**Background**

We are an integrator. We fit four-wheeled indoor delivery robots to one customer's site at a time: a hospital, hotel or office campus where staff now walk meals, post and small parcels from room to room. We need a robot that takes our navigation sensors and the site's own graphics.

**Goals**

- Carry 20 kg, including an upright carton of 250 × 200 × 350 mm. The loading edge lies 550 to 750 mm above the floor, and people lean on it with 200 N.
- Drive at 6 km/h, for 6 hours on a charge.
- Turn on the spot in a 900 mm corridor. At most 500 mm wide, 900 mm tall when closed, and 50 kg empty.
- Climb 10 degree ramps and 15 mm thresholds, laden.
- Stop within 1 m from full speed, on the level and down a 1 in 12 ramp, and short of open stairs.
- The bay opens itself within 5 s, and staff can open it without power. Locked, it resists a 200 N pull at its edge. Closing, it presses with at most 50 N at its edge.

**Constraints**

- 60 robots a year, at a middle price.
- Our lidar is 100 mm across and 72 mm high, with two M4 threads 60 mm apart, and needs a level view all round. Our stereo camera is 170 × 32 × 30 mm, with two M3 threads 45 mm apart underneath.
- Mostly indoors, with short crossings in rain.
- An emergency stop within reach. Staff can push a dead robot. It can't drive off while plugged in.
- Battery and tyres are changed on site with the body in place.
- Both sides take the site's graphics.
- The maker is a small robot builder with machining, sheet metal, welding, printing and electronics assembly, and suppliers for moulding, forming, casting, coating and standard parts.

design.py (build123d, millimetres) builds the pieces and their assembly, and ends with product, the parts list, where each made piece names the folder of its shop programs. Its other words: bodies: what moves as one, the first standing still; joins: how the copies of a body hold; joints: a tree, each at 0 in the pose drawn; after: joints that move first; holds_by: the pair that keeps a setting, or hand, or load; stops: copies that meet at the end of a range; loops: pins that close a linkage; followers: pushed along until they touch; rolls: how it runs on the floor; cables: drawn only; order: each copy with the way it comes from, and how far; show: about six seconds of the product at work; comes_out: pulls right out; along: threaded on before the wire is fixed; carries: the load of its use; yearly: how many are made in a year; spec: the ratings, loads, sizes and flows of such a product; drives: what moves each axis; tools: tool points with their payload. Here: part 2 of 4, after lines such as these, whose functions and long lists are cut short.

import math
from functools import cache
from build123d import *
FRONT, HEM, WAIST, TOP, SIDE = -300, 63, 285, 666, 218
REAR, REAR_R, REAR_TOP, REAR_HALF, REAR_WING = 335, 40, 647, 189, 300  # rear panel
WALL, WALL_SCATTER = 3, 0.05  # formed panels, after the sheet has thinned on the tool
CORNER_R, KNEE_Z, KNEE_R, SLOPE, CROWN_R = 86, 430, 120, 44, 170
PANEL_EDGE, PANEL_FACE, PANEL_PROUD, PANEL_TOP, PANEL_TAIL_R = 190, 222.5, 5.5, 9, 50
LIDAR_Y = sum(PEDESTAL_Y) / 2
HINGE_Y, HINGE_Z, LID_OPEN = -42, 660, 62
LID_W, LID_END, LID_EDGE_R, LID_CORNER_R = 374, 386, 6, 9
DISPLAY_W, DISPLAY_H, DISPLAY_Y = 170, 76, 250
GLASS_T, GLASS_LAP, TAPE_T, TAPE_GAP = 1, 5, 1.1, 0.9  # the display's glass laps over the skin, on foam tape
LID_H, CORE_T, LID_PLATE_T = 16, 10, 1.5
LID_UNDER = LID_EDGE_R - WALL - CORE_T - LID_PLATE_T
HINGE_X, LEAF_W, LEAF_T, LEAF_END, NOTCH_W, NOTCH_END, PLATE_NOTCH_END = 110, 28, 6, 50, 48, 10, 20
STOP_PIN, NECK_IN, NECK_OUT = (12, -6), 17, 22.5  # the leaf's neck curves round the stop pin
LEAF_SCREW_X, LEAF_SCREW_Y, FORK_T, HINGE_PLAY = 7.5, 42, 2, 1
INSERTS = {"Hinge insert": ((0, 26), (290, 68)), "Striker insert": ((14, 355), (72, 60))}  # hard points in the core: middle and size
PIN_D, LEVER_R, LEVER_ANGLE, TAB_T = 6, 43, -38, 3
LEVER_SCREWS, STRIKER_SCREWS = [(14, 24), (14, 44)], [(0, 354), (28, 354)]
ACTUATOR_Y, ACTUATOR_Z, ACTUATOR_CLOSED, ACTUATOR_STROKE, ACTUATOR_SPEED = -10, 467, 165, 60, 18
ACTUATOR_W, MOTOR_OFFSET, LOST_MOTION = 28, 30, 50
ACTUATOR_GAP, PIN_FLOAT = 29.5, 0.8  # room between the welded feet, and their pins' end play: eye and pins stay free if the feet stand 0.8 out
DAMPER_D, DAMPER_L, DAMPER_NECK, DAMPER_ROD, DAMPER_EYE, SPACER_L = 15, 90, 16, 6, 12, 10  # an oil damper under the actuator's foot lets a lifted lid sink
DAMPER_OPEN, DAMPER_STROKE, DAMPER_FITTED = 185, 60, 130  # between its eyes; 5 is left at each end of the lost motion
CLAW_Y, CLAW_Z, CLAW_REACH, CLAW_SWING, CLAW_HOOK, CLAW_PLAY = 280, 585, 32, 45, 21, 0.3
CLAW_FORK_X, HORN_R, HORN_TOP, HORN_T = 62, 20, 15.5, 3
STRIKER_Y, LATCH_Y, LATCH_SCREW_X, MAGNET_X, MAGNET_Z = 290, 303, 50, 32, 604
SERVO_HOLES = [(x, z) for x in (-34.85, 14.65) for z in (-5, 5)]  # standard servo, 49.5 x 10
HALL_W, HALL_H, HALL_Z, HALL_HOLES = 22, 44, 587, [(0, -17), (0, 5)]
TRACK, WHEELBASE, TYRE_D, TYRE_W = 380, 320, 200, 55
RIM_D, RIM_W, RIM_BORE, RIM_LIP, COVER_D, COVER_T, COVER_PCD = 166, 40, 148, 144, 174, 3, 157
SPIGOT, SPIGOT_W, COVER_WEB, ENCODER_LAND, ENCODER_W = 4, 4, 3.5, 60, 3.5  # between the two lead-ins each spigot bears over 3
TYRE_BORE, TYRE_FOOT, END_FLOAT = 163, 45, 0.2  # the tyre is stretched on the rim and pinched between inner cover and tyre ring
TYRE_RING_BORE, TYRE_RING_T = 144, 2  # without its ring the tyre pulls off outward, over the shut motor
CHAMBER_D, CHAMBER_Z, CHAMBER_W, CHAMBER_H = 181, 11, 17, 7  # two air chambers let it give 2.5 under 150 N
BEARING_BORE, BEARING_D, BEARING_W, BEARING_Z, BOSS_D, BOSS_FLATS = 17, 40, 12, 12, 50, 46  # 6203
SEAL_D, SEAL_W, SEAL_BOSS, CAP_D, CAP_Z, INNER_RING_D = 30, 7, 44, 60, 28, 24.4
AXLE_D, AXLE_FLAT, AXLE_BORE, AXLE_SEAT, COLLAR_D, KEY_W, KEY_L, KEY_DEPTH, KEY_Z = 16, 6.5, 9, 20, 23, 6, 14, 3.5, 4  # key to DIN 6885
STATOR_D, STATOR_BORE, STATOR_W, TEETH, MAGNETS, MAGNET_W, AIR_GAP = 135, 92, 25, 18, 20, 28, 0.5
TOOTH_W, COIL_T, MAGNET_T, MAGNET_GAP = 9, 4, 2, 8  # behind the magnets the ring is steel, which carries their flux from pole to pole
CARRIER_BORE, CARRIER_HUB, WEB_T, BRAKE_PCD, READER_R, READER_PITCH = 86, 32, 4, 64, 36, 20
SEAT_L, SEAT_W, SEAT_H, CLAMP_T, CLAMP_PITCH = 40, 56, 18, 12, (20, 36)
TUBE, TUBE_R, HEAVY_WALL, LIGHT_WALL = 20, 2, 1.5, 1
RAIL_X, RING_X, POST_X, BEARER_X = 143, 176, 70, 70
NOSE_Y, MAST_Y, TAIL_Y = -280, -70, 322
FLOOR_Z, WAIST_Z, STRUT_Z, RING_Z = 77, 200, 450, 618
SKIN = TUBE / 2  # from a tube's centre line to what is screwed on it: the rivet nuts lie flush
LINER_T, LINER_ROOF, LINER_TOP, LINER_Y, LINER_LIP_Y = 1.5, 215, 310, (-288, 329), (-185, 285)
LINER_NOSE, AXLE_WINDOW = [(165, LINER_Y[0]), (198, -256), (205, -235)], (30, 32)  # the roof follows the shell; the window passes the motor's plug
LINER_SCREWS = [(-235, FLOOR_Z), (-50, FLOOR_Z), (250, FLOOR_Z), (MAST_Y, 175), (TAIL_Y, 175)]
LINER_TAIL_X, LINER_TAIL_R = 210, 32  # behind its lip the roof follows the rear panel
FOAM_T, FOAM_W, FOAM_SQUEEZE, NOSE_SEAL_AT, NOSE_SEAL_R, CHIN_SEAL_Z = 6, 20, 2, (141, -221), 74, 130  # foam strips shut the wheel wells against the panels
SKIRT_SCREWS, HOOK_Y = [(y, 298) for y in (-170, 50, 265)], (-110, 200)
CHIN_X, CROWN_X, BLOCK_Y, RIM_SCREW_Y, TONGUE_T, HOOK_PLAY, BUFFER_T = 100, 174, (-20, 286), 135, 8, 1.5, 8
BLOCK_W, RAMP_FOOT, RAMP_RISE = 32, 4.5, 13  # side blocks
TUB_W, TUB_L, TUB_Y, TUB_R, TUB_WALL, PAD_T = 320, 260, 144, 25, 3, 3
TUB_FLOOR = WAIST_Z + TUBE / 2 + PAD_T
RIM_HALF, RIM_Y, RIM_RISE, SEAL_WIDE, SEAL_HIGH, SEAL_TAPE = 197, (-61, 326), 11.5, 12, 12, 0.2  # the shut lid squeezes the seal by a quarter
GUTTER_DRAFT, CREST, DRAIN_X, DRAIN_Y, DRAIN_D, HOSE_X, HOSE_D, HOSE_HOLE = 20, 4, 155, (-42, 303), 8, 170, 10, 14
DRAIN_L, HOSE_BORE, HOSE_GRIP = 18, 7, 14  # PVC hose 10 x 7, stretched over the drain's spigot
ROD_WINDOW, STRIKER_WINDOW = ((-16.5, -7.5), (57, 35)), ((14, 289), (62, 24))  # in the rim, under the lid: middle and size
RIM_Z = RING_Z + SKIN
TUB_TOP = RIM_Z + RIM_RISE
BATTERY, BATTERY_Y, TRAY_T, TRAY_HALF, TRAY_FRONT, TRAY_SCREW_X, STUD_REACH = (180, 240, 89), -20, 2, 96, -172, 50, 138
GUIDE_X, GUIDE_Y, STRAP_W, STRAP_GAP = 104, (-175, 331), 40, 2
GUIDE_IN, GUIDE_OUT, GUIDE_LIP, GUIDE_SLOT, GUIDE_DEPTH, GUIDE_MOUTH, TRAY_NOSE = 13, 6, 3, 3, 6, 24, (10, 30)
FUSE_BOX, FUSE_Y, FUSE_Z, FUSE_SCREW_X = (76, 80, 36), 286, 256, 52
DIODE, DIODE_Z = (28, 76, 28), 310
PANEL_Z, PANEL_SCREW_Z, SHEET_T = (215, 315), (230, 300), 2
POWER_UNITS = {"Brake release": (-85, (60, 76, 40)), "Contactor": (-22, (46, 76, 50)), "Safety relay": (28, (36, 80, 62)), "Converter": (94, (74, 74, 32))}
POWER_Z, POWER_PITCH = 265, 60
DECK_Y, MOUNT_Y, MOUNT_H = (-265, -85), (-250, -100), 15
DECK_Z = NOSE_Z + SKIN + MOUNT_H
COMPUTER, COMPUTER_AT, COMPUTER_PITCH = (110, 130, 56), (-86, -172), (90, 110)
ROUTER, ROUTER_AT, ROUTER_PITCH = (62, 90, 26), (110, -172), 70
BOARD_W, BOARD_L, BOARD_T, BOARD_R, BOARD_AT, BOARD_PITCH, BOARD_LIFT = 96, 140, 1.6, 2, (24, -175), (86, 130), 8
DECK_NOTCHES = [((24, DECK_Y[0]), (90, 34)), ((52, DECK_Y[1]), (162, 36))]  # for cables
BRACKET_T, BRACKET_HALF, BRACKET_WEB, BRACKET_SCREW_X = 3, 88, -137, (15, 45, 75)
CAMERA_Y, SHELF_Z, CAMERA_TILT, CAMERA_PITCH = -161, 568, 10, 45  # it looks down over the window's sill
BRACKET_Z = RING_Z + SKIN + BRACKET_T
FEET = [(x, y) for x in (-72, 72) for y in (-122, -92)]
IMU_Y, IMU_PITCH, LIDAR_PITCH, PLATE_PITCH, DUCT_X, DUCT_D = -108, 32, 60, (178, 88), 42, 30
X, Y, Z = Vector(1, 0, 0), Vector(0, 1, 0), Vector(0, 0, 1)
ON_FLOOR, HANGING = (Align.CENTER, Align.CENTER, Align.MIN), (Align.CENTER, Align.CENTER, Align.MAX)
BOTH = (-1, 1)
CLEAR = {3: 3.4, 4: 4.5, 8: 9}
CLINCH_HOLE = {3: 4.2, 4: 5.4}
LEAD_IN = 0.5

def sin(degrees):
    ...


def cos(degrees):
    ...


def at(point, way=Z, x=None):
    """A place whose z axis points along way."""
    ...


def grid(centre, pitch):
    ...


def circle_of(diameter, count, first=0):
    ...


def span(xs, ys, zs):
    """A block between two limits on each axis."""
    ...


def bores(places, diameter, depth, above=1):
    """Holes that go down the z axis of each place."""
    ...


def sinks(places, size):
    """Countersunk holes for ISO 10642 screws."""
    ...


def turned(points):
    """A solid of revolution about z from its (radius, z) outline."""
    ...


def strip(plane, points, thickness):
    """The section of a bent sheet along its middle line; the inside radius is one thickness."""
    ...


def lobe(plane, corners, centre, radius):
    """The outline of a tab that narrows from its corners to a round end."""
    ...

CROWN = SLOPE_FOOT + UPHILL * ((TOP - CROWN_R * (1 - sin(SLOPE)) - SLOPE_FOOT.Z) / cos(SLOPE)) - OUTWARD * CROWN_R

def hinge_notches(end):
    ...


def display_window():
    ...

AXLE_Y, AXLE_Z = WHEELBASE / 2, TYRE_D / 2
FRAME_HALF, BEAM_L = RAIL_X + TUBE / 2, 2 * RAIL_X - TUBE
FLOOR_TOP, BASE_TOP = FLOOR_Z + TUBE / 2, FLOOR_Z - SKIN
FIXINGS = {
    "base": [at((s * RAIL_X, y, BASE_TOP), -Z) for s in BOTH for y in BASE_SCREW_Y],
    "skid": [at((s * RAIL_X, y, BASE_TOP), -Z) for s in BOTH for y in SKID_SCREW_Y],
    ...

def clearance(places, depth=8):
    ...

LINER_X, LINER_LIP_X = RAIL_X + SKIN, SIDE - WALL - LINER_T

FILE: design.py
def liner(side):
    """Wheel well: a wall on the frame, a roof over the tyres and a lip for the skirt and the side panel's hooks."""
    wall, lip, roof = side * (LINER_X + LINER_T / 2), side * (LINER_LIP_X + LINER_T / 2), LINER_ROOF + LINER_T / 2
    with BuildPart() as sheet:
        extrude(strip(Plane.XZ.offset(-LINER_Y[0]), [(wall, BASE_TOP), (wall, roof), (lip, roof), (lip, LINER_TOP)], LINER_T), amount=LINER_Y[1] - LINER_Y[0], dir=Y)
        with BuildSketch(Plane.XY.offset(LINER_ROOF - 10)):
            corners = [(LINER_NOSE[0][0], LINER_Y[0] - 1), *LINER_NOSE, (LINER_NOSE[-1][0], LINER_LIP_Y[0]), (230, LINER_LIP_Y[0]), (230, LINER_Y[0] - 1)]
            Polygon(*[(side * x, y) for x, y in corners], align=None)
        extrude(amount=150, dir=Z, mode=Mode.SUBTRACT)
        with BuildSketch(Plane.XY.offset(LINER_ROOF - 10)):
            with Locations((0, LINER_LIP_Y[1])):
                Rectangle(2 * SIDE, 2 * REAR_R, align=(Align.CENTER, Align.MIN))
            RectangleRounded(2 * LINER_TAIL_X, 2 * LINER_Y[1], LINER_TAIL_R, mode=Mode.SUBTRACT)
        extrude(amount=150, dir=Z, mode=Mode.SUBTRACT)
        with BuildSketch(Plane.YZ.offset(wall)):
            with Locations(*[(s * AXLE_Y, FLOOR_TOP + 1) for s in BOTH]):
                RectangleRounded(*AXLE_WINDOW, 2, align=(Align.CENTER, Align.MIN))
        extrude(amount=LINER_T, both=True, mode=Mode.SUBTRACT)
        add(bores([at((side * HOSE_X, y, roof)) for y in DRAIN_Y], HOSE_HOLE, 2), mode=Mode.SUBTRACT)
        add(clearance([at((wall, y, z), X) for y, z in LINER_SCREWS]), mode=Mode.SUBTRACT)
        add(bores([at((lip, y, z), X) for y, z in SKIRT_SCREWS], CLINCH_HOLE[3], 2), mode=Mode.SUBTRACT)
    return sheet.part


@cache
def make_left_liner():
    return liner(1)


@cache
def make_right_liner():
    return liner(-1)


def corner_seal(centre, radius, end):
    """A foam strip on a liner's roof. It starts at the wall, follows a corner of the body and ends at the lip; turned over, it serves the other side."""
    (x, y), outside = centre, radius + FOAM_SQUEEZE
    with BuildPart() as seal:
        with BuildSketch():
            RectangleRounded(2 * (x + outside), 2 * (abs(y) + outside), outside)
            offset(amount=-FOAM_W, mode=Mode.SUBTRACT)
        extrude(amount=FOAM_T / 2, both=True)
        add(span((LINER_X, SIDE), (end, 2 * y), (-FOAM_T, FOAM_T)), mode=Mode.INTERSECT)
    return seal.part


@cache
def make_tail_seal():
    return corner_seal((SIDE - REAR_R, REAR - REAR_R), REAR_R - WALL, LINER_LIP_Y[1])


@cache
def make_nose_seal():
    return corner_seal(NOSE_SEAL_AT, NOSE_SEAL_R, LINER_LIP_Y[0])


@cache
def make_chin_seal():
    """A foam strip along the front edge of a liner's wall; it leans back with the shell's fender."""
    low, high = FRONT + WALL - FOAM_SQUEEZE, NOSE_SEAL_AT[1] - NOSE_SEAL_R - 1
    with BuildPart() as seal:
        with BuildSketch(Plane.YZ):
            Polygon((low, BASE_TOP), (high + FOAM_W, BASE_TOP), (high + FOAM_W, LINER_ROOF), (high, LINER_ROOF), (low, CHIN_SEAL_Z), align=None)
        extrude(amount=FOAM_T / 2, both=True)
    return seal.part


@cache
def make_hose_grommet():
    return grommet(HOSE_HOLE, HOSE_D, LINER_T, 18)


@cache
def make_buffer():
    with BuildPart() as buffer:
        Box(2 * FRAME_HALF, BUFFER_T, 16, align=(Align.CENTER, Align.MAX, Align.CENTER))
    return buffer.part


GUIDE_H, GUIDE_SCREW_Y = 2 * GUIDE_LIP + GUIDE_SLOT, (-AXLE_Y, 0, AXLE_Y, TAIL_Y)
GUIDE_FLARE = [(GUIDE_Y[0] - 1, GUIDE_SLOT / 2), (GUIDE_Y[1] - GUIDE_MOUTH, GUIDE_SLOT / 2), (GUIDE_Y[1], GUIDE_H / 2 + 0.5)]  # one side of the slot, as (y, z)
GUIDE_SINKS = [at((0, y, s * GUIDE_H / 2), Z * s) for y in GUIDE_SCREW_Y for s in BOTH]


@cache
def make_tray_guide():
    """A runner whose slot carries the tray all the way from the door; turned over, it serves the other side."""
    with BuildPart() as guide:
        add(span((-GUIDE_IN, GUIDE_OUT), GUIDE_Y, (-GUIDE_H / 2, GUIDE_H / 2)))
        with BuildSketch(Plane.YZ.offset(-GUIDE_IN)):
            Polygon(*[(y, -z) for y, z in GUIDE_FLARE], *GUIDE_FLARE[::-1], align=None)
        extrude(amount=GUIDE_DEPTH, mode=Mode.SUBTRACT)
        add(sinks(GUIDE_SINKS, 4), mode=Mode.SUBTRACT)
    return guide.part


@cache
def make_guide_post():
    with BuildPart() as post:
        with BuildSketch():
            RegularPolygon(3.5, 6, major_radius=False, rotation=30)
            Circle(2, mode=Mode.SUBTRACT)
        extrude(amount=TUBE)
    return post.part


TRAY_Z = FLOOR_TOP + GUIDE_LIP
TRAY_TOP = TRAY_Z + TRAY_T
STUDS = [at((0, BATTERY_Y + s * STUD_REACH, TRAY_Z)) for s in BOTH]


@cache
def make_battery_tray():
    lip, level = TAIL_Y + SKIN + TRAY_T / 2, TRAY_Z + TRAY_T / 2
    with BuildPart() as tray:
        extrude(strip(Plane.YZ, [(TRAY_FRONT, level), (lip, level), (lip, BASE_TOP + 2)], TRAY_T), amount=TRAY_HALF, both=True)
        with BuildSketch(Plane.XY.offset(level)):
            for s in BOTH:  # the nose finds the guides from anywhere in the door
                Polygon((s * TRAY_HALF, TRAY_FRONT), (s * (TRAY_HALF - TRAY_NOSE[0]), TRAY_FRONT), (s * TRAY_HALF, TRAY_FRONT + TRAY_NOSE[1]), align=None)
            with Locations((0, TAIL_Y - 32)):  # finger hole
                SlotOverall(90, 26)
        extrude(amount=TRAY_T, both=True, mode=Mode.SUBTRACT)
        add(bores(STUDS, 4, 1, above=3) + clearance(FIXINGS["tray"], 4), mode=Mode.SUBTRACT)
    return tray.part


@cache
def make_battery_strap():
    end, leg, foot, top = STUD_REACH + 11, (BATTERY[1] + SHEET_T) / 2 + 1, SHEET_T / 2, BATTERY[2] + STRAP_GAP + SHEET_T / 2
    with BuildPart() as strap:
        extrude(strip(Plane.YZ, [(-end, foot), (-leg, foot), (-leg, top), (leg, top), (leg, foot), (end, foot)], SHEET_T), amount=STRAP_W / 2, both=True)
        add(clearance([at((0, s * STUD_REACH, 0)) for s in BOTH]), mode=Mode.SUBTRACT)
    return strap.part


@cache
def make_strap_pad():
    with BuildPart() as pad:
        Box(STRAP_W, 200, PAD_T, align=HANGING)
    return pad.part


POWER_PLACES = {name: at((x, MAST_Y - SKIN - SHEET_T, POWER_Z), -Y) for name, (x, _) in POWER_UNITS.items()}
POWER_HOLES = [(0, s * POWER_PITCH / 2) for s in BOTH]
POWER_SCREWS = [p * Pos(x, y, -SHEET_T) * Rot(180, 0, 0) for p in POWER_PLACES.values() for x, y in POWER_HOLES]


@cache
def make_power_panel():
    with BuildPart() as panel:
        with BuildSketch(Plane.XZ.offset(SKIN - MAST_Y)):
            with Locations((0, sum(PANEL_Z) / 2)):
                RectangleRounded(2 * FRAME_HALF, PANEL_Z[1] - PANEL_Z[0], 6)
        extrude(amount=SHEET_T)
        add(clearance(FIXINGS["power"] + POWER_SCREWS), mode=Mode.SUBTRACT)
    return panel.part


FUSE_PLACE, DIODE_PLACE = (at((0, FUSE_Y, z), Y, Z) for z in (FUSE_Z, DIODE_Z))
FUSE_SCREWS = [p * Pos(x, y, -SHEET_T) * Rot(180, 0, 0) for p in (FUSE_PLACE, DIODE_PLACE) for x, y in POWER_HOLES]


@cache
def make_fuse_bracket():
    foot, web = WAIST_Z + SKIN + SHEET_T / 2, FUSE_Y - SHEET_T / 2
    with BuildPart() as bracket:
        extrude(strip(Plane.YZ, [(TAIL_Y + 9, foot), (web, foot), (web, DIODE_Z + DIODE[0] / 2)], SHEET_T), amount=FUSE_SCREW_X + 9, both=True)
        add(clearance(FIXINGS["fuse"] + FUSE_SCREWS, 4), mode=Mode.SUBTRACT)
    return bracket.part


ROUTER_HOLES = [(0, s * ROUTER_PITCH / 2) for s in BOTH]
DECK_SCREWS = [at((x, y, DECK_Z), -Z) for x, y in grid(COMPUTER_AT, COMPUTER_PITCH) + [(ROUTER_AT[0] + x, ROUTER_AT[1] + y) for x, y in ROUTER_HOLES]]
BOARD_POSTS = [at((x, y, DECK_Z)) for x, y in grid(BOARD_AT, BOARD_PITCH)]


@cache
def make_deck():
    with BuildPart() as deck:
        with BuildSketch(Plane.XY.offset(DECK_Z)):
            with Locations((0, sum(DECK_Y) / 2)):
                RectangleRounded(2 * FRAME_HALF, DECK_Y[1] - DECK_Y[0], 6)
            for centre, size in DECK_NOTCHES:
                with Locations(centre):
                    RectangleRounded(*size, 6, mode=Mode.SUBTRACT)
        extrude(amount=SHEET_T)
        add(clearance(FIXINGS["deck"] + DECK_SCREWS, 20) + bores(BOARD_POSTS, CLINCH_HOLE[3], 1, above=3), mode=Mode.SUBTRACT)
    return deck.part


CAMERA_SEAT = Location((0, CAMERA_Y, SHELF_Z), (CAMERA_TILT, 0, 0))
CAMERA_SCREWS = [CAMERA_SEAT * at((s * CAMERA_PITCH / 2, 0, -BRACKET_T), -Z) for s in BOTH]
IMU_SCREWS = [at((s * IMU_PITCH / 2, IMU_Y, BRACKET_Z - BRACKET_T), -Z) for s in BOTH]
FOOT_NUTS = [at((x, y, BRACKET_Z - BRACKET_T), -Z) for x, y in FEET]
CAMERA_PORT = (-50, 599)
DUCTS = [at((DUCT_X, LIDAR_Y, BRACKET_Z)), at((CAMERA_PORT[0], BRACKET_WEB, CAMERA_PORT[1]), -Y)]


@cache
def make_sensor_bracket():
    top, web, tip = BRACKET_Z - BRACKET_T / 2, BRACKET_WEB + BRACKET_T / 2, (CAMERA_SEAT * Pos(0, -15, -BRACKET_T / 2)).position
    shelf = tip.Z + (web - tip.Y) * math.tan(math.radians(CAMERA_TILT))
    with BuildPart() as bracket:
        extrude(strip(Plane.YZ, [(MAST_Y + TUBE / 2, top), (web, top), (web, shelf), (tip.Y, tip.Z)], BRACKET_T), amount=BRACKET_HALF, both=True)
        add(clearance(FIXINGS["bracket"]) + bores(CAMERA_SCREWS + IMU_SCREWS, CLEAR[3], 4) + bores(FOOT_NUTS, CLINCH_HOLE[4], 4), mode=Mode.SUBTRACT)
        add(bores(DUCTS, DUCT_D, 4), mode=Mode.SUBTRACT)
    return bracket.part


def insert_hole():
    """For an M4 heat-set insert, in the face z = 0 of a block above it."""
    return bores([at((0, 0, 0), -Z)], 5, 12)


@cache
def make_chin_block():
    with BuildPart() as block:
        add(span((-15, 15), (FRONT + WALL - NOSE_Y, 8), (0, 22)))
        fillet(block.edges().filter_by(Axis.Z).group_by(Axis.Y)[-1], 6)
        add(insert_hole(), mode=Mode.SUBTRACT)
    return block.part


@cache
def make_crown_block():
    with BuildPart() as block:
        with BuildSketch():
            RectangleRounded(22, 14, 3)
        extrude(amount=50)
        with Locations(at((0, CROWN.Y - MAST_Y, CROWN.Z - RING_Z - TUBE / 2), X)):
            Cylinder(CROWN_R - WALL, 100, mode=Mode.INTERSECT)
        add(insert_hole(), mode=Mode.SUBTRACT)
    return block.part


@cache
def make_side_block():
    """Bonded to the side panel; it bridges the gutter's bank, and its tongue is screwed down where the open lid gives access.
    Its 45 degree ramp passes 3 under the edge of the shut lid, which leaves the lid over 4 to each side."""
    panel, bank, over = PANEL_FACE - WALL - RING_X, RIM_HALF - RING_X, RIM_RISE + 1
    with BuildPart() as block:
        with BuildSketch(Plane.XZ):
            Polygon((-10, 0), (bank - 11, 0), (bank - 5, over), (bank + 2, over), (bank + 2, -8), (panel - 6, -30), (panel, -30), (panel, -2),
                    (panel - 14, TONGUE_T + RAMP_RISE), (RAMP_FOOT + RAMP_RISE, TONGUE_T + RAMP_RISE), (RAMP_FOOT, TONGUE_T), (-10, TONGUE_T), align=None)
        extrude(amount=BLOCK_W / 2, both=True)
        add(clearance([at((0, 0, 0))], TONGUE_T + 1), mode=Mode.SUBTRACT)
    return block.part


@cache
def make_hook():
    """Bonded to the side panel at x = 0; it drops over the liner's lip."""
    throat = PANEL_FACE - WALL - LINER_LIP_X + 0.8
    with BuildPart() as hook:
        with BuildSketch(Plane.XZ):
            Polygon((0, 0), (0, 22), (-5, 22), (-throat - 4, 10), (-throat - 4, -12), (-throat - 2, -12), (-throat, -8), (-throat, 0), align=None)
        extrude(amount=15, both=True)
    return hook.part


TUB_STEPS = [(0, 11.5), (142, 9), (148, 6.9), (285, 4.5), (291, 2.4)]  # height above the floor, and how far the wall stands in
TUB_H = TUB_TOP - TUB_FLOOR


def tub_body(inset, height):
    with BuildPart() as body:
        for z, less in TUB_STEPS + [(height, (TUB_H - height) * sin(1))]:
            with BuildSketch(Plane.XY.offset(max(z, inset))):
                RectangleRounded(TUB_W - 2 * (less + inset), TUB_L - 2 * (less + inset), TUB_R + 5 - less - inset)
        loft(ruled=True)
        fillet(body.edges().group_by(Axis.Z)[0], 14 - inset)
    return body.part


@cache
def make_tub():
    with BuildPart() as tub:
        add(tub_body(0, TUB_H))
        add(tub_body(TUB_WALL, TUB_H + 5), mode=Mode.SUBTRACT)
    return tub.part


@cache
def make_tub_pad():
    with BuildPart() as pad:
        Box(16, 200, PAD_T, align=ON_FLOOR)
    return pad.part


MOUTH = (TUB_W - 24, TUB_L - 24, TUB_R - 7)


DRAINS = [at((s * DRAIN_X, y, RIM_Z + WALL)) for s in BOTH for y in DRAIN_Y]


def gutter(wider):
    """The gutter's outline at its brim: it runs under the hinge line and the side gaps of the shut lid, and round the bay and the rod's window; the land of the striker's window breaks it at the rear."""
    land, (rod, rod_size), (striker, striker_size) = 1 + WALL * math.tan(math.radians(45 - GUTTER_DRAFT / 2)), ROD_WINDOW, STRIKER_WINDOW
    with BuildSketch() as brim:
        with Locations((0, sum(RIM_Y) / 2)):
            RectangleRounded(2 * (RIM_HALF - CREST), RIM_Y[1] - RIM_Y[0] - 2 * CREST, 12)
        with Locations((0, TUB_Y)):
            RectangleRounded(TUB_W + 2 * land, TUB_L + 2 * land, TUB_R + 5 + land, mode=Mode.SUBTRACT)
        with Locations((rod[0], rod[1] - rod_size[1] / 2 - CREST)):
            RectangleRounded(rod_size[0] + 2 * CREST, 80, 8, align=(Align.CENTER, Align.MIN), mode=Mode.SUBTRACT)
        with Locations(striker):
            Rectangle(striker_size[0] + 6 * CREST, 100, mode=Mode.SUBTRACT)
        fillet([v for v in brim.vertices() if abs(v.X) < 60 and v.Y > rod[1]], 12)
        if wider:
            offset(amount=wider)
    return brim.sketch


def rim_body(lift, margin):
    """The rim, solid, with its top lifted by lift: land and banks lie level, and the gutter is sunk between them."""
    top, wider = RIM_Z + RIM_RISE + lift, (WALL - lift) * math.tan(math.radians(45 - GUTTER_DRAFT / 2))
    with BuildPart() as body:
        add(span((-RIM_HALF - margin, RIM_HALF + margin), (RIM_Y[0] - margin, RIM_Y[1] + margin), (RIM_Z - 5, top)))
        with BuildSketch(Plane.XY.offset(top)):
            add(gutter(wider))
        extrude(amount=-RIM_RISE, taper=GUTTER_DRAFT, mode=Mode.SUBTRACT)
        fillet(body.faces().filter_by(Plane.XY).sort_by(Axis.Z)[1].edges(), 5 - lift)
        fillet(body.faces().sort_by(Axis.Z)[-1].inner_wires()[0].edges(), 1 + lift)
    return body.part


def rim_cutouts():
    with BuildSketch() as cutouts:
        with Locations((0, TUB_Y)):
            RectangleRounded(*MOUTH)
        for middle, size in (ROD_WINDOW, STRIKER_WINDOW):
            with Locations(middle):
                RectangleRounded(*size, 5)
    return cutouts.sketch


@cache
def make_rim():
    with BuildPart() as rim:
        add(rim_body(WALL, 0))
        add(rim_body(0, 1), mode=Mode.SUBTRACT)
        with BuildSketch(Plane.XY.offset(RIM_Z)):
            add(rim_cutouts())
        extrude(amount=30, both=True, mode=Mode.SUBTRACT)
        add(clearance(FIXINGS["rim"] + FIXINGS["side"]) + bores(DRAINS, DRAIN_D, WALL), mode=Mode.SUBTRACT)
    return rim.part


@cache
def make_drain():
    return bush(DRAIN_D - 2, DRAIN_D - 0.05, DRAIN_L, 13, 0.8)


@cache
def make_lid_seal():
    """A hollow D profile round the mouth, drawn free, on its adhesive tape."""
    with BuildPart() as seal:
        for wall, mode in ((0, Mode.ADD), (1, Mode.SUBTRACT)):
            with BuildPart(mode=mode) as bead:
                with BuildSketch(Plane.XY.offset(wall)):
                    for out, way in ((SEAL_WIDE - wall, Mode.ADD), (wall, Mode.SUBTRACT)):
                        RectangleRounded(MOUTH[0] + 2 * out, MOUTH[1] + 2 * out, MOUTH[2] + out, mode=way)
                extrude(amount=SEAL_HIGH - 2 * wall)
                fillet(bead.edges().group_by(Axis.Z)[-1], SEAL_WIDE / 2 - 0.5 - wall)
        extrude(seal.faces().sort_by(Axis.Z)[0], amount=SEAL_TAPE)
    return seal.part



RIM_END, BEARING_END = RIM_W / 2, BEARING_Z + BEARING_W
SPIGOT_END, COVER_OUT, FLATS_END = RIM_END - SPIGOT, RIM_END + COVER_T, BEARING_Z + 5.5
COVER_IN, TYRE_Z = COVER_OUT - COVER_WEB, COVER_T / 2
HUB_X = TRACK / 2 - TYRE_Z
SEAL_Z = BEARING_END + 1 + SEAL_W
CLAMP_END = FRAME_HALF - HUB_X
AXLE_END, LEAD_Z, LEAD_HOLE = CLAMP_END - SEAT_L, -8, 6
COVER_HOLES, KEEP_HOLES, JACK_HOLES, BRAKE_HOLES = circle_of(COVER_PCD, 6, 30), circle_of(COVER_PCD, 3), circle_of(COVER_PCD, 3, 60), circle_of(BRAKE_PCD, 3, 60)
OUTER_RECESS, INNER_RECESS = (BOSS_D, RIM_BORE - 2 * SPIGOT_W), (ENCODER_LAND, RIM_LIP - 2 * SPIGOT_W)  # room in the covers for coils, brake and leads
READER_HOLES, BRAKE_LEAD = [(READER_R + 1, s * READER_PITCH / 2) for s in BOTH], (0, -34)
RUN, TIGHT = 0.02, 0.01  # on the radius: spigots and sliding seats, and N7 for the bearings' turning outer rings
JOURNAL, HUB_END = BEARING_BORE - 0.02, BEARING_Z - END_FLOAT  # g6: the standing inner rings slide on, and the end float keeps them free of preload
C = LEAD_IN


def r(diameter):
    return diameter / 2


# Outlines as (radius, z)
AXLE_OUTLINE = [(r(AXLE_D) - RUN - C, AXLE_END), (r(AXLE_D) - RUN, AXLE_END + C), (r(AXLE_D) - RUN, CLAMP_END + 1), (r(JOURNAL), CLAMP_END + 3), (r(JOURNAL), -BEARING_Z), (r(COLLAR_D), -BEARING_Z),
                (r(COLLAR_D), -WEB_T), (r(AXLE_SEAT) - RUN, -WEB_T), (r(AXLE_SEAT) - RUN, HUB_END - C), (r(AXLE_SEAT) - RUN - C, HUB_END), (r(JOURNAL), HUB_END), (r(JOURNAL), BEARING_END - C), (r(JOURNAL) - C, BEARING_END)]
RIM_OUTSIDE = [(r(RIM_D) - C, RIM_END), (r(RIM_D), RIM_END - C), (r(RIM_D), C - RIM_END), (r(RIM_D) - C, -RIM_END)]
RIM_INSIDE = [(r(RIM_BORE) + C, RIM_END), (r(RIM_BORE), RIM_END - C), (r(RIM_BORE), -MAGNET_W / 2), (r(RIM_LIP), -MAGNET_W / 2), (r(RIM_LIP), C - RIM_END), (r(RIM_LIP) + C, -RIM_END)]


def cover_face(spigot, flange):
    """The side of a cover that looks into the motor: bearing boss, spigot and flange."""
    return [(r(BOSS_D) - C, BEARING_Z), (r(BOSS_D), BEARING_Z + C), (r(BOSS_D), SPIGOT_END), (r(spigot) - RUN - C, SPIGOT_END), (r(spigot) - RUN, SPIGOT_END + C), (r(spigot) - RUN, RIM_END), (r(flange) - C, RIM_END), (r(flange), RIM_END + C)]


def cover_back(boss, height, flange):
    return [(r(boss), height), (r(boss) + 2 * (height - COVER_OUT), COVER_OUT), (r(flange) - C, COVER_OUT), (r(flange), COVER_OUT - C)]


BEARING_SEAT = [(r(BEARING_D) + C, BEARING_Z), (r(BEARING_D) - TIGHT, BEARING_Z + C), (r(BEARING_D) - TIGHT, BEARING_END)]
OUTER_BORE = BEARING_SEAT + [(16, BEARING_END), (16, BEARING_END + 1.5)]
INNER_BORE = BEARING_SEAT + [(13.5, BEARING_END), (13.5, BEARING_END + 1)]
SEAL_SEAT = [(r(SEAL_D) + C, SEAL_Z), (r(SEAL_D), SEAL_Z - 2 * C), (r(SEAL_D), BEARING_END + 1)]
STOP_Z = -STATOR_W / 2
CARRIER_OUTSIDE = [(r(STATOR_BORE) - RUN - C, HUB_END), (r(STATOR_BORE) - RUN, HUB_END - C), (r(STATOR_BORE) - RUN, STOP_Z), (r(STATOR_BORE) + 2, STOP_Z), (r(STATOR_BORE) + 2, STOP_Z - 2)]
CARRIER_INSIDE = [(r(CARRIER_BORE), STOP_Z - 2), (r(CARRIER_BORE), -WEB_T), (r(AXLE_SEAT) + C, -WEB_T), (r(AXLE_SEAT), C - WEB_T), (r(AXLE_SEAT), HUB_END)]
KEYWAY_TOP = r(AXLE_SEAT) + 2.8


@cache
def make_axle():
    with BuildPart() as axle:
        add(turned([(0, AXLE_END), *AXLE_OUTLINE, (0, BEARING_END)]))
        add(turned([(0, AXLE_END), (r(AXLE_BORE), AXLE_END), (r(AXLE_BORE), LEAD_Z + 3), (0, LEAD_Z + 4.5)]), mode=Mode.SUBTRACT)
        add(span((AXLE_FLAT, 20), (-20, 20), (AXLE_END - 1, CLAMP_END)), mode=Mode.SUBTRACT)
        add(bores([at((r(COLLAR_D), 0, LEAD_Z), X)], LEAD_HOLE, COLLAR_D), mode=Mode.SUBTRACT)  # the phases leave on one side, the other leads opposite
        with BuildSketch(Plane.YZ.offset(r(AXLE_SEAT) - KEY_DEPTH)):
            with Locations((0, KEY_Z)):
                SlotOverall(KEY_L, KEY_W, rotation=90)
        extrude(amount=10, mode=Mode.SUBTRACT)
    return axle.part


def bush(bore, outside, length, flange, thickness):
    """A flanged bush whose flange lies on z = 0."""
    return turned([(r(bore), thickness), (r(flange), thickness), (r(flange), 0), (r(outside), 0), (r(outside), 0.3 - length), (r(outside) - 0.15, -length), (r(bore), -length)])


@cache
def make_lead_grommet():
    return bush(5.5, LEAD_HOLE - 0.05, r(COLLAR_D - AXLE_BORE) + 0.5, 7.5, 0.8)


@cache
def make_axle_grommet():
    return bush(7, AXLE_BORE + 0.4, 6, 12, 1.5)


@cache
def make_key():
    with BuildPart() as key:
        with BuildSketch(Plane.YZ.offset(r(AXLE_SEAT) - KEY_DEPTH)):
            with Locations((0, KEY_Z)):
                SlotOverall(KEY_L, KEY_W, rotation=90)
        extrude(amount=KEY_W)
    return key.part


@cache
def make_stator_carrier():
    with BuildPart() as carrier:
        add(turned(CARRIER_OUTSIDE + CARRIER_INSIDE))
        with BuildSketch():  # room for the brake
            Circle(r(CARRIER_BORE))
            Circle(r(CARRIER_HUB), mode=Mode.SUBTRACT)
        extrude(amount=HUB_END, mode=Mode.SUBTRACT)
        with BuildSketch(Plane.XY.offset(HUB_END)):  # the hub bears on the inner ring only
            Circle(r(CARRIER_HUB) + 1)
            Circle(r(INNER_RING_D), mode=Mode.SUBTRACT)
        extrude(amount=-1, mode=Mode.SUBTRACT)
        add(span((0, KEYWAY_TOP), (-KEY_W / 2, KEY_W / 2), (-WEB_T, HUB_END)), mode=Mode.SUBTRACT)
        for holes, size in ((BRAKE_HOLES, CLEAR[4]), (READER_HOLES, 3), ([BRAKE_LEAD], 6)):
            add(bores([at((x, y, 0)) for x, y in holes], size, WEB_T + 1), mode=Mode.SUBTRACT)
    return carrier.part


RIM_THREAD = 9

@cache
def make_wheel_rim():
    with BuildPart() as rim:
        add(turned(RIM_OUTSIDE + RIM_INSIDE[::-1]))
        for s in BOTH:
            ends = [at((x, y, s * RIM_END), Z * s) for x, y in COVER_HOLES]
            add(bores(ends, 4, RIM_THREAD) + bores(ends, 3.3, RIM_THREAD + 3), mode=Mode.SUBTRACT)
        keeps = [at((x, y, RIM_END)) for x, y in KEEP_HOLES]
        add(bores(keeps, 3, RIM_THREAD) + bores(keeps, 2.5, RIM_THREAD + 3), mode=Mode.SUBTRACT)
    return rim.part


@cache
def make_outer_cover():
    with BuildPart() as cover:
        add(turned(cover_face(RIM_BORE, RIM_D) + cover_back(CAP_D, CAP_Z, RIM_D)[::-1] + [(0, CAP_Z), (0, OUTER_BORE[-1][1])] + OUTER_BORE[::-1]))
        add(ring(*OUTER_RECESS, SPIGOT_END, COVER_IN), mode=Mode.SUBTRACT)
        with BuildSketch(Plane.XZ):  # two flats with a lead-in drive the brake disc
            for s in BOTH:
                Polygon(*[(s * (r(BOSS_FLATS) + out), z) for out, z in ((-1, BEARING_Z), (7, BEARING_Z), (7, FLATS_END), (0, FLATS_END), (0, BEARING_Z + 1))], align=None)
        extrude(amount=20, both=True, mode=Mode.SUBTRACT)
        add(bores([at((x, y, COVER_OUT)) for x, y in JACK_HOLES], 4, COVER_T), mode=Mode.SUBTRACT)  # M4, to jack the cover off
        add(sinks([at((x, y, COVER_OUT)) for x, y in KEEP_HOLES], 3), mode=Mode.SUBTRACT)  # these screws keep the motor shut while the tyre ring is off
        add(clearance([at((x, y, COVER_OUT)) for x, y in COVER_HOLES]), mode=Mode.SUBTRACT)
    return cover.part


@cache
def make_inner_cover():
    with BuildPart() as cover:
        add(turned(cover_face(RIM_LIP, COVER_D) + cover_back(SEAL_BOSS, SEAL_Z, COVER_D)[::-1] + SEAL_SEAT + INNER_BORE[::-1]))
        add(ring(*INNER_RECESS, SPIGOT_END, COVER_IN), mode=Mode.SUBTRACT)
        add(sinks([at((x, y, COVER_OUT)) for x, y in COVER_HOLES], 4), mode=Mode.SUBTRACT)
    return cover.part


def ring(inside, outside, low, high):
    return turned([(r(inside), low), (r(outside), low), (r(outside), high), (r(inside), high)])


@cache
def make_tyre_ring():
    with BuildPart() as flange:
        with BuildSketch(Plane.XY.offset(COVER_OUT)):
            Circle(r(COVER_D))
            Circle(r(TYRE_RING_BORE), mode=Mode.SUBTRACT)
            with Locations(*COVER_HOLES):
                Circle(CLEAR[4] / 2, mode=Mode.SUBTRACT)
        extrude(amount=TYRE_RING_T)
    return flange.part


@cache
def make_tyre():
    with BuildPart() as tyre:
        with BuildSketch(Plane.XZ) as section:
            with Locations((r(TYRE_D), 0)):
                Rectangle(r(TYRE_D - COVER_D) - 0.3, TYRE_W, align=(Align.MAX, Align.CENTER))
            fillet(section.vertices().group_by(Axis.X)[-1], 10)
            with Locations((r(TYRE_BORE), 0)):
                Rectangle(r(COVER_D - TYRE_BORE) + 1, TYRE_FOOT, align=(Align.MIN, Align.CENTER))
            chamfer(section.vertices().group_by(Axis.X)[0], 2)
            with Locations(*[(r(TYRE_D), z) for z in (-12, 0, 12)]):
                Rectangle(5, 3, mode=Mode.SUBTRACT)
            with Locations(*[(r(CHAMBER_D), s * CHAMBER_Z) for s in BOTH]):
                SlotOverall(CHAMBER_W, CHAMBER_H, rotation=90, mode=Mode.SUBTRACT)
        revolve(axis=Axis.Z)
        with Locations((0, 0, -22), (0, 0, 22)):
            with PolarLocations(r(TYRE_D), 24, start_angle=7.5):
                Box(7, 4, 14, mode=Mode.SUBTRACT)
    return tyre.part


@cache
def make_stator():
    with BuildPart() as stator:
        add(ring(STATOR_BORE, STATOR_BORE + 10, STOP_Z, -STOP_Z))
        with PolarLocations(r(STATOR_BORE) + 12, TEETH):
            Box(16, TOOTH_W, STATOR_W)  # teeth
            Box(11, TOOTH_W + 2 * COIL_T, STATOR_W + 2 * COIL_T)  # coils
        add(ring(STATOR_D - 5, STATOR_D, STOP_Z, -STOP_Z))
        with PolarLocations(r(STATOR_D), TEETH, start_angle=180 / TEETH):
            Box(8, 3, STATOR_W, mode=Mode.SUBTRACT)  # slot openings
    return stator.part


@cache
def make_magnet_ring():
    bore = STATOR_D + 2 * AIR_GAP
    with BuildPart() as rotor:
        add(ring(bore, RIM_BORE - 0.06, -MAGNET_W / 2, MAGNET_W / 2))
        chamfer(rotor.edges().filter_by(GeomType.CIRCLE).group_by(SortBy.RADIUS)[-1], 0.8)
        with PolarLocations(r(bore), MAGNETS):
            Box(2 * MAGNET_T, MAGNET_GAP, MAGNET_W, mode=Mode.SUBTRACT)  # gaps between the magnets
    return rotor.part


@cache
def make_bearing_inner_ring():
    return ring(BEARING_BORE, INNER_RING_D, 0, BEARING_W)


@cache
def make_bearing_outer_ring():
    with BuildPart() as outer:
        add(ring(INNER_RING_D + 0.5, BEARING_D, 0, BEARING_W))
        chamfer(outer.edges().filter_by(GeomType.CIRCLE).group_by(SortBy.RADIUS)[-1], 0.3)
    return outer.part


@cache
def make_shaft_seal():
    """Drawn free: the rubber case is 0.2 over its bore, the lip 0.5 under its shaft."""
    shaft, case = r(BEARING_BORE - 0.5), r(SEAL_D + 0.2)
    return turned([(shaft + 1.2, 0), (case, 0), (case, SEAL_W - 1), (r(SEAL_D) - 0.4, SEAL_W), (r(SEAL_D) - 1.5, SEAL_W), (r(SEAL_D) - 1.5, 1.5), (shaft + 2.5, 1.5), (shaft + 2.5, 6), (shaft + 1, 6), (shaft, 5), (shaft, 4.4)])


@cache
def make_encoder_ring():
    return ring(BOSS_D + 0.04, 62, -SPIGOT_END, ENCODER_W - SPIGOT_END)


@cache
def make_encoder_reader():
    with BuildPart() as reader:
        add([span((READER_R - 3, READER_R + 4.5), (-13.5, 13.5), (-WEB_T - 2.5, -WEB_T)), span((31.5, READER_R + 4.5), (-6, 6), (-SPIGOT_END - 1, -WEB_T))])
        add(bores([at((x, y, 0)) for x, y in READER_HOLES], CLEAR[3], 10), mode=Mode.SUBTRACT)
    return reader.part


@cache
def make_brake():
    """Coil housing, armature and end plate, with the disc's gap between the last two; drawn released."""
    with BuildPart() as brake:
        add(turned([(26, 0), (42, 0), (42, 9.8), (41, 9.8), (41, 10.2), (42, 10.2), (42, 17.5), (26, 17.5), (26, 15.6), (39, 15.6), (39, 12.4), (26, 12.4)]))
        add(bores([at((x, y, 0), -Z) for x, y in BRAKE_HOLES], 4, 8), mode=Mode.SUBTRACT)
    return brake.part


@cache
def make_brake_disc():
    """The brake's pocket centres it within 0.2; the coil is fed while the cover goes on, so that the disc can turn onto the flats."""
    with BuildPart() as disc:
        with BuildSketch(Plane.XY.offset(12.5)):
            Circle(r(BOSS_D) + 0.15)
            Rectangle(BOSS_FLATS + 0.3, 60, mode=Mode.INTERSECT)
        hole = extrude(amount=3, mode=Mode.PRIVATE)
        with Locations((0, 0, 12.5)):
            Cylinder(38.8, 3, align=ON_FLOOR)
        add(hole, mode=Mode.SUBTRACT)
        chamfer(disc.faces().sort_by(Axis.Z)[-1].inner_wires()[0].edges(), C)
    return disc.part


# ---------------------------------------------------------------- Lid, hinges, actuator and latch

LID = Location((0, HINGE_Y, HINGE_Z), (LID_OPEN, 0, 0))
LEVER_PIN = (LEVER_R * cos(LEVER_ANGLE), LEVER_R * sin(LEVER_ANGLE))
LEAF_SCREWS = [(s * HINGE_X + t * LEAF_SCREW_X, LEAF_SCREW_Y) for s in BOTH for t in BOTH]
LID_NUTS, LID_PORT, LID_PORT_D = LEAF_SCREWS + LEVER_SCREWS + STRIKER_SCREWS, (-30, 32), 20
FORK_GAP, BUSH_D, CLEVIS_W, CLEVIS_SLOT = LEAF_W + 2 + HINGE_PLAY, 8, 12, TAB_T + 0.4


def lid_inside(gap):
    with BuildSketch() as outline:
        with Locations((0, (LID_END - LID_EDGE_R) / 2)):
            RectangleRounded(LID_W - 2 * (WALL + gap), LID_END + LID_EDGE_R - 2 * (WALL + gap), LID_CORNER_R - WALL)
        add(hinge_notches(PLATE_NOTCH_END), mode=Mode.SUBTRACT)
    return outline.sketch


@cache
def make_lid_plate():
    with BuildPart() as plate:
        with BuildSketch(Plane.XY.offset(LID_UNDER)):
            add(lid_inside(0.5))
            with Locations(*LID_NUTS):
                Circle(CLINCH_HOLE[4] / 2, mode=Mode.SUBTRACT)
            with Locations(LID_PORT):
                Circle(r(LID_PORT_D), mode=Mode.SUBTRACT)
        extrude(amount=LID_PLATE_T)
    return plate.part


def core_layer():
    """What lies between plate and skin, with pockets for nuts and display, and the cable's way."""
    with BuildSketch() as layer:
        add(lid_inside(4))
        with Locations(*LEVER_SCREWS, *STRIKER_SCREWS):
            Circle(5, mode=Mode.SUBTRACT)
        with Locations(*[(s * HINGE_X, LEAF_SCREW_Y) for s in BOTH]):
            SlotCenterToCenter(2 * LEAF_SCREW_X, 10, mode=Mode.SUBTRACT)
        with Locations((0, DISPLAY_Y)):
            RectangleRounded(DISPLAY_W - GLASS_LAP, DISPLAY_H - GLASS_LAP, 4, mode=Mode.SUBTRACT)
        SlotCenterPoint((LID_PORT[0], (LID_PORT[1] + DISPLAY_Y) / 2), LID_PORT, LID_PORT_D + 6, mode=Mode.SUBTRACT)
    return layer.sketch


@cache
def make_lid_core():
    with BuildPart() as core:
        with BuildSketch(Plane.XY.offset(LID_UNDER + LID_PLATE_T)):
            add(core_layer())
            for middle, (width, length) in INSERTS.values():
                with Locations(middle):
                    RectangleRounded(width + 1, length + 1, 4.5, mode=Mode.SUBTRACT)
        extrude(amount=CORE_T)
    return core.part


def core_insert(name):
    middle, size = INSERTS[name]
    with BuildPart() as insert:
        with BuildSketch(Plane.XY.offset(LID_UNDER + LID_PLATE_T)):
            add(core_layer())
            with Locations(middle):
                RectangleRounded(*size, 4, mode=Mode.INTERSECT)
        extrude(amount=CORE_T)
    return insert.part


@cache
def make_hinge_insert():
    return core_insert("Hinge insert")


@cache
def make_striker_insert():
    return core_insert("Striker insert")


@cache
def make_display():
    """It drops in from the outside; the rim of its glass is taped to the skin all round."""
    with BuildPart() as display:
        with BuildSketch(Plane.XY.offset(LID_EDGE_R)):
            RectangleRounded(DISPLAY_W, DISPLAY_H, 4)
        extrude(amount=GLASS_T)
        with BuildSketch(Plane.XY.offset(LID_EDGE_R)):
            RectangleRounded(DISPLAY_W - 2 * GLASS_LAP, DISPLAY_H - 2 * GLASS_LAP, 3.5)
        extrude(amount=1 - WALL - CORE_T)
    return display.part


@cache
def make_display_tape():  # drawn free
    with BuildPart() as tape:
        with BuildSketch(Plane.XY.offset(LID_EDGE_R)):
            RectangleRounded(DISPLAY_W, DISPLAY_H, 4)
            add(display_window(), mode=Mode.SUBTRACT)
        extrude(amount=-TAPE_T)
    return tape.part


def grommet(hole, bore, sheet, flange):
    lip = r(flange)
    with BuildPart() as rubber:
        add(turned([(r(bore), -2), (lip, -2), (lip, 0), (r(hole), 0), (r(hole), sheet), (lip, sheet), (lip, sheet + 2), (r(bore), sheet + 2)]))
        fillet(rubber.edges().filter_by(GeomType.CIRCLE).group_by(SortBy.RADIUS)[-1], 0.8)
    return rubber.part


@cache
def make_grommet():
    return grommet(LID_PORT_D, 15, LID_PLATE_T, 25)


@cache
def make_duct_grommet():
    return grommet(DUCT_D, 24, BRACKET_T, 36)


def leaf_hollow():
    """The room that the stop pin takes as the lid swings; its flat front wall meets the pin at LID_MOST."""
    wall = STOP_PIN[1] - r(PIN_D)
    with BuildSketch() as hollow:
        Circle(NECK_IN)
        with Locations((wall, -LID_EDGE_R)):
            Rectangle(40, 20, align=(Align.MIN, Align.MAX), mode=Mode.INTERSECT)
        fillet(hollow.vertices().group_by(Axis.X)[0], 3.1)
    return hollow.sketch


def leaf_outline():
    front = STOP_PIN[1] - r(PIN_D) - LEAF_T
    with BuildSketch() as outline:
        Circle(NECK_OUT)  # neck
        Polygon((front, 0), (front, -NECK_OUT), (NECK_OUT, -NECK_OUT), (NECK_OUT, LID_UNDER), (0, LID_UNDER), (0, 0), align=None, mode=Mode.INTERSECT)
        with Locations((0, LID_UNDER)):  # pad
            Rectangle(LEAF_END, LEAF_T, align=(Align.MIN, Align.MAX))
        add(leaf_hollow(), mode=Mode.SUBTRACT)
        Circle(LID_EDGE_R)  # knuckle
        for corner in ((-LID_EDGE_R, 0), (math.sqrt(NECK_OUT**2 - (LID_UNDER - LEAF_T) ** 2), LID_UNDER - LEAF_T)):
            fillet(outline.vertices().sort_by_distance(corner)[0], 3.1)
    return outline.sketch


@cache
def make_hinge_leaf():
    with BuildPart() as leaf:
        with BuildSketch(Plane.YZ):
            add(leaf_outline())
            Circle(BUSH_D / 2, mode=Mode.SUBTRACT)
        extrude(amount=LEAF_W / 2, both=True)
        add(clearance([at((s * LEAF_SCREW_X, LEAF_SCREW_Y, LID_UNDER)) for s in BOTH]), mode=Mode.SUBTRACT)
    return leaf.part


@cache
def make_hinge_fork():
    """It stands on the hinge beam and reaches over the gutter's bank; its origin lies on the hinge line."""
    front, cheek, level = MAST_Y - SKIN + TUBE_R - HINGE_Y, (FORK_GAP + FORK_T) / 2, RING_Z + SKIN - HINGE_Z
    back, over = RIM_Y[0] - 3 - HINGE_Y, TUB_TOP + WALL + 1.5 - HINGE_Z
    with BuildPart() as fork:
        extrude(strip(Plane.XZ, [(-cheek, 10), (-cheek, level + FORK_T / 2), (cheek, level + FORK_T / 2), (cheek, 10)], FORK_T), amount=40, both=True)
        with BuildSketch(Plane.YZ) as side:
            Polygon((front, level - 1), (back, level - 1), (back, over), (STOP_PIN[0], STOP_PIN[1] - LID_EDGE_R), (0, 0), (back, 0), (front, -10), align=None)
            SlotCenterPoint((STOP_PIN[0] / 2, STOP_PIN[1] / 2), STOP_PIN, 2 * LID_EDGE_R)
            fillet(side.vertices().sort_by_distance((back, over))[0], 2)
        extrude(amount=30, both=True, mode=Mode.INTERSECT)
        add(bores([at((30, y, z), X) for y, z in ((0, 0), STOP_PIN)], PIN_D, 60), mode=Mode.SUBTRACT)
    return fork.part


@cache
def make_bush():
    return bush(PIN_D, BUSH_D + 0.08, 5, 12, 1)


def pin_outline(grip, seat=0):
    """A headed pin with a groove for a DIN 6799 4 clip; the head bears at z = 0, and a length seat under it is a press fit."""
    shank, groove = r(PIN_D) - 0.025, -grip - 0.1
    neck = [(r(PIN_D) + 0.02, 0), (r(PIN_D) + 0.02, 0.3 - seat), (shank, -seat)] if seat else [(shank, 0)]
    return [(4.2, 1.5), (4.5, 1.2), (4.5, 0), *neck, (shank, groove), (2, groove), (2, groove - 0.75), (shank, groove - 0.75), (shank, groove - 2), (shank - C, groove - 2.5)]


def clip_pin(grip, seat=0):
    outline = pin_outline(grip, seat)
    return turned([(0, outline[0][1]), *outline, (0, outline[-1][1])])


OVER_FORK, OVER_FEET = FORK_GAP + 2 * FORK_T, ACTUATOR_GAP + 2 * TAB_T
HINGE_GRIP = OVER_FEET + PIN_FLOAT  # one pin serves the hinge forks and the actuator's feet


@cache
def make_hinge_pin():
    return clip_pin(HINGE_GRIP)


@cache
def make_clevis_pin():
    return clip_pin(CLEVIS_W)


@cache
def make_lid_lever():
    level, front, back = LID_UNDER - TAB_T / 2, LEVER_SCREWS[0][1] - 5, LEVER_SCREWS[1][1] + 5
    with BuildPart() as lever:
        extrude(strip(Plane.XZ.offset(-front), [(LEVER_SCREWS[0][0] + 8, level), (0, level), (0, -50)], TAB_T), amount=back - front, dir=Y)
        extrude(lobe(Plane.YZ, [(back, -18), (back, 0), (front, 0), (front, -18)], LEVER_PIN, 7), amount=40, both=True, mode=Mode.INTERSECT)
        add(bores([at((5, *LEVER_PIN), X)], PIN_D, 10) + clearance([at((x, y, level)) for x, y in LEVER_SCREWS]), mode=Mode.SUBTRACT)
    return lever.part


@cache
def make_actuator_foot():
    """One of two slotted cheeks that are welded to the beam; its origin lies on the pin, at the bottom of the slot. Its tail carries the damper's lower pin."""
    back, low, half = MAST_Y + SKIN - ACTUATOR_Y, STRUT_Z - SKIN + TUBE_R - ACTUATOR_Z, 9
    with BuildPart() as foot:
        with BuildSketch(Plane.YZ):
            Polygon((back, low), (back + 8, low), (half, -12), (half, LOST_MOTION), (-half, LOST_MOTION), (-half, 12), (back, low + TUBE - 2 * TUBE_R), align=None)
            with Locations((0, LOST_MOTION)):
                Circle(half)
            Rectangle(DAMPER_EYE, DAMPER_FITTED, align=(Align.CENTER, Align.MAX))
            with Locations((0, -DAMPER_FITTED)):
                Circle(half)
                Circle(r(PIN_D + 0.2), mode=Mode.SUBTRACT)
            with Locations((0, LOST_MOTION / 2)):
                SlotOverall(LOST_MOTION + PIN_D, PIN_D + 0.2, rotation=90, mode=Mode.SUBTRACT)
        extrude(amount=TAB_T / 2, both=True)
    return foot.part


ACTUATOR_BASE = Vector(0, ACTUATOR_Y, ACTUATOR_Z)


def rod_end(opening):
    return Vector(0, HINGE_Y + LEVER_R * cos(LEVER_ANGLE + opening), HINGE_Z + LEVER_R * sin(LEVER_ANGLE + opening))


def actuator_length(opening):
    return (rod_end(opening) - ACTUATOR_BASE).length


ROD_WAY = (rod_end(LID_OPEN) - ACTUATOR_BASE).normalized()


@cache
def make_actuator_body():
    with BuildPart() as body:
        with BuildSketch(Plane.XY.offset(12)):  # gearbox
            with Locations((0, -MOTOR_OFFSET / 2)):
                SlotCenterToCenter(MOTOR_OFFSET, ACTUATOR_W, rotation=90)
        extrude(amount=26)
        fillet(body.edges().filter_by(Plane.XY), 2)
        with Locations((0, 0, 38)):
            Cylinder(10, ACTUATOR_CLOSED - 63, align=ON_FLOOR)  # screw tube
        with Locations((0, -MOTOR_OFFSET, 38)):
            Cylinder(12, 55, align=ON_FLOOR)  # motor
        with BuildSketch(Plane.YZ):  # rear eye
            with Locations((0, 7)):
                SlotCenterToCenter(14, 14, rotation=90)
            Circle(r(PIN_D), mode=Mode.SUBTRACT)
        extrude(amount=ACTUATOR_W / 2 + 0.3, both=True)
        Box(DAMPER_ROD + 0.5, 20, DAMPER_EYE + 4, mode=Mode.SUBTRACT)  # it is forked round the damper's eye
        add(bores([at((0, 0, ACTUATOR_CLOSED))], CLEVIS_W + 0.1, ACTUATOR_CLOSED - 38), mode=Mode.SUBTRACT)
    return body.part


@cache
def make_actuator_rod():
    """Its origin lies on the pin."""
    with BuildPart() as rod:
        with Locations((0, 0, 6.5)):
            Cylinder(CLEVIS_W / 2, 125, align=HANGING)
        chamfer(rod.edges().group_by(Axis.Z)[-1], 1)
        Box(CLEVIS_SLOT, 20, 44, mode=Mode.SUBTRACT)
        add(bores([at((10, 0, 0), X)], PIN_D, 20), mode=Mode.SUBTRACT)
    return rod.part


def damper_eye(way):
    """A flat eye round the origin, with its neck upward (1) or downward (-1)."""
    with BuildPart() as eye:
        with BuildSketch(Plane.YZ):
            Circle(r(DAMPER_EYE))
            with Locations((0, way * DAMPER_NECK / 2)):
                Rectangle(DAMPER_ROD + 2, DAMPER_NECK)
            Circle(r(PIN_D + 0.1), mode=Mode.SUBTRACT)
        extrude(amount=DAMPER_ROD / 2, both=True)
    return eye.part


@cache
def make_damper_tube():
    """It hangs on the pin of the actuator's foot, so its rod points down and its piston stays in the oil."""
    with BuildPart() as tube:
        with Locations((0, 0, -DAMPER_NECK)):
            Cylinder(r(DAMPER_D), DAMPER_L, align=HANGING)
        fillet(tube.edges().filter_by(GeomType.CIRCLE), 1.5)
        add(damper_eye(-1))
        add(bores([at((0, 0, -DAMPER_NECK - DAMPER_L), -Z)], DAMPER_ROD, DAMPER_L - 4), mode=Mode.SUBTRACT)
    return tube.part


@cache
def make_damper_rod():
    with BuildPart() as rod:
        add(damper_eye(1))
        with Locations((0, 0, DAMPER_NECK)):
            Cylinder(r(DAMPER_ROD) - 0.05, DAMPER_L - 6, align=ON_FLOOR)
    return rod.part


@cache
def make_damper_spacer():
    return ring(PIN_D + 0.4, DAMPER_EYE, 0, SPACER_L)


STRIKER_FACE, STRIKER_PIN_Z = STRIKER_Y - HINGE_Y, CLAW_Z + CLAW_REACH - HINGE_Z
STRIKER_PIN = [(4.2, 1.5), (4.5, 1.2), (4.5, 0), (r(PIN_D) - RUN, 0), (r(PIN_D) - RUN, -15.5), (2.5, -16)]


@cache
def make_striker():
    level, tab, magnet = LID_UNDER - TAB_T / 2, STRIKER_FACE + TAB_T / 2, MAGNET_Z - HINGE_Z
    with BuildPart() as striker:
        extrude(strip(Plane.YZ.offset(-10), [(STRIKER_SCREWS[0][1] + 9, level), (tab, level), (tab, magnet - 7)], TAB_T), amount=MAGNET_X + 17, dir=X)
        with BuildSketch(Plane.XZ.offset(-tab)):
            Polygon((-11, STRIKER_PIN_Z - 8), (10, STRIKER_PIN_Z - 8), (MAGNET_X - 8, magnet - 8), (-11, magnet - 8), align=None)
        extrude(amount=TAB_T, both=True, mode=Mode.SUBTRACT)
        add(bores([at((0, tab, STRIKER_PIN_Z), Y)], PIN_D, 3, 3) + bores([at((MAGNET_X, tab, magnet), Y)], 6.2, 3, 3), mode=Mode.SUBTRACT)
        add(clearance([at((x, y, level)) for x, y in STRIKER_SCREWS]), mode=Mode.SUBTRACT)
    return striker.part


@cache
def make_striker_pin():
    return turned([(0, STRIKER_PIN[0][1]), *STRIKER_PIN, (0, STRIKER_PIN[-1][1])])


SERVO = at((0, LATCH_Y, CLAW_Z), -Y)
HORN_HOLE, CORD_HOLE, CLAW_GRIP = (-HORN_R, 0), (-29, 6), 2 * TAB_T + CLAW_PLAY
CLAW_PIVOT = at((0, CLAW_Y + TAB_T - CLAW_GRIP, CLAW_Z), -Y)  # on the front of the fork
HALL = at((MAGNET_X, LATCH_Y, HALL_Z), -Y)


@cache
def make_latch_bracket():
    top, web = RING_Z - SKIN - SHEET_T / 2, LATCH_Y + SHEET_T / 2
    with BuildPart() as bracket:
        extrude(strip(Plane.YZ, [(TAIL_Y + 9, top), (web, top), (web, HALL_Z - HALL_H / 2 - 3)], SHEET_T), amount=LATCH_SCREW_X + 9, both=True)
        with BuildSketch(Plane(SERVO)):
            with Locations((-10.1, 0)):
                RectangleRounded(41, 20.6, 1)
        extrude(amount=4, both=True, mode=Mode.SUBTRACT)
        add(bores([SERVO * Pos(*p) for p in SERVO_HOLES] + [HALL * Pos(*p) for p in HALL_HOLES], CLINCH_HOLE[3], 3) + clearance(FIXINGS["latch"]), mode=Mode.SUBTRACT)
    return bracket.part


@cache
def make_servo_case():
    with BuildPart() as case:
        with BuildSketch(Plane.XY.offset(-26.7)):
            with Locations((-10.1, 0)):
                RectangleRounded(40.4, 20, 1)
        extrude(amount=36.7)
        with BuildSketch():
            with Locations((-10.1, 0)):
                RectangleRounded(54.5, 20, 1.5)
            with Locations(*SERVO_HOLES):
                Circle(2, mode=Mode.SUBTRACT)
        extrude(amount=2.5)
        with Locations((0, 0, 10)):
            Cylinder(6.5, 1.6, align=ON_FLOOR)
        add(bores([at((0, 0, 11.6))], 6, 6), mode=Mode.SUBTRACT)
    return case.part


@cache
def make_servo_output():
    """The spline with its aluminium arm."""
    with BuildPart() as output:
        add(turned([(0, 5.7), (2.95, 5.7), (2.95, 11.8), (4.5, 11.8), (4.5, HORN_TOP), (0, HORN_TOP)]))
        with BuildSketch(Plane.XY.offset(HORN_TOP)):
            SlotCenterPoint((-HORN_R / 2, 0), HORN_HOLE, 10)
            with Locations(HORN_HOLE):
                Circle(1.5, mode=Mode.SUBTRACT)
        extrude(amount=-HORN_T)
    return output.part


@cache
def make_claw():
    """Its straight hook catches the striker pin 5 high and draws it down. When it is shut, the pin lies straight above the pivot,
    so that a pull on the lid doesn't turn it; the servo turns it by a screw in a slot, and bears none of that pull."""
    under = CLAW_REACH + r(PIN_D) + 0.1
    with BuildPart() as claw:
        with BuildSketch() as outline:
            Polygon((-34, -6), (0, -9), (6, 4), (-4, 18), (-4, under), (CLAW_HOOK, under), (CLAW_HOOK, under + 4), (0, under + 9), (-9, under + 9), (-14, under + 3), (-14, 12), (-34, 11), align=None)
            fillet(outline.vertices(), 1.5)
            Circle(10)
            Circle(r(PIN_D), mode=Mode.SUBTRACT)
            with Locations(HORN_HOLE):
                SlotCenterToCenter(3, 3.2, mode=Mode.SUBTRACT)
            with Locations(CORD_HOLE):
                Circle(1.6, mode=Mode.SUBTRACT)
        extrude(amount=TAB_T)
    return claw.part


@cache
def make_claw_fork():
    """Welded to the latch beam; it carries the claw's pin, and with it every pull on the locked lid."""
    front, beam, low, high = CLAW_PIVOT.position.Y, TAIL_Y - SKIN, CLAW_Z - 10, RING_Z + SKIN - TUBE_R
    with BuildPart() as fork:
        extrude(strip(Plane.XY.offset(low), [(s * CLAW_FORK_X, y) for s in BOTH for y in (beam, front + TAB_T / 2)[::-s]], TAB_T), amount=high - low, dir=Z)
        with BuildSketch(Plane.YZ):
            Polygon((front - 1, low), (front + 16, low), (beam, high - TUBE + 2 * TUBE_R), (beam, high), (beam - 9, high), (front + 14, low + 20), (front - 1, low + 20), align=None)
        extrude(amount=CLAW_FORK_X + TAB_T, both=True, mode=Mode.INTERSECT)
        add(bores([CLAW_PIVOT], PIN_D, TAB_T), mode=Mode.SUBTRACT)
    return fork.part


@cache
def make_claw_pin():
    return clip_pin(CLAW_GRIP, TAB_T)




def board(width, length, holes):
    with BuildPart() as pcb:
        with BuildSketch():
            RectangleRounded(width, length, BOARD_R)
            with Locations(*holes):
                Circle(1.6, mode=Mode.SUBTRACT)
        extrude(amount=BOARD_T)
    return pcb.part
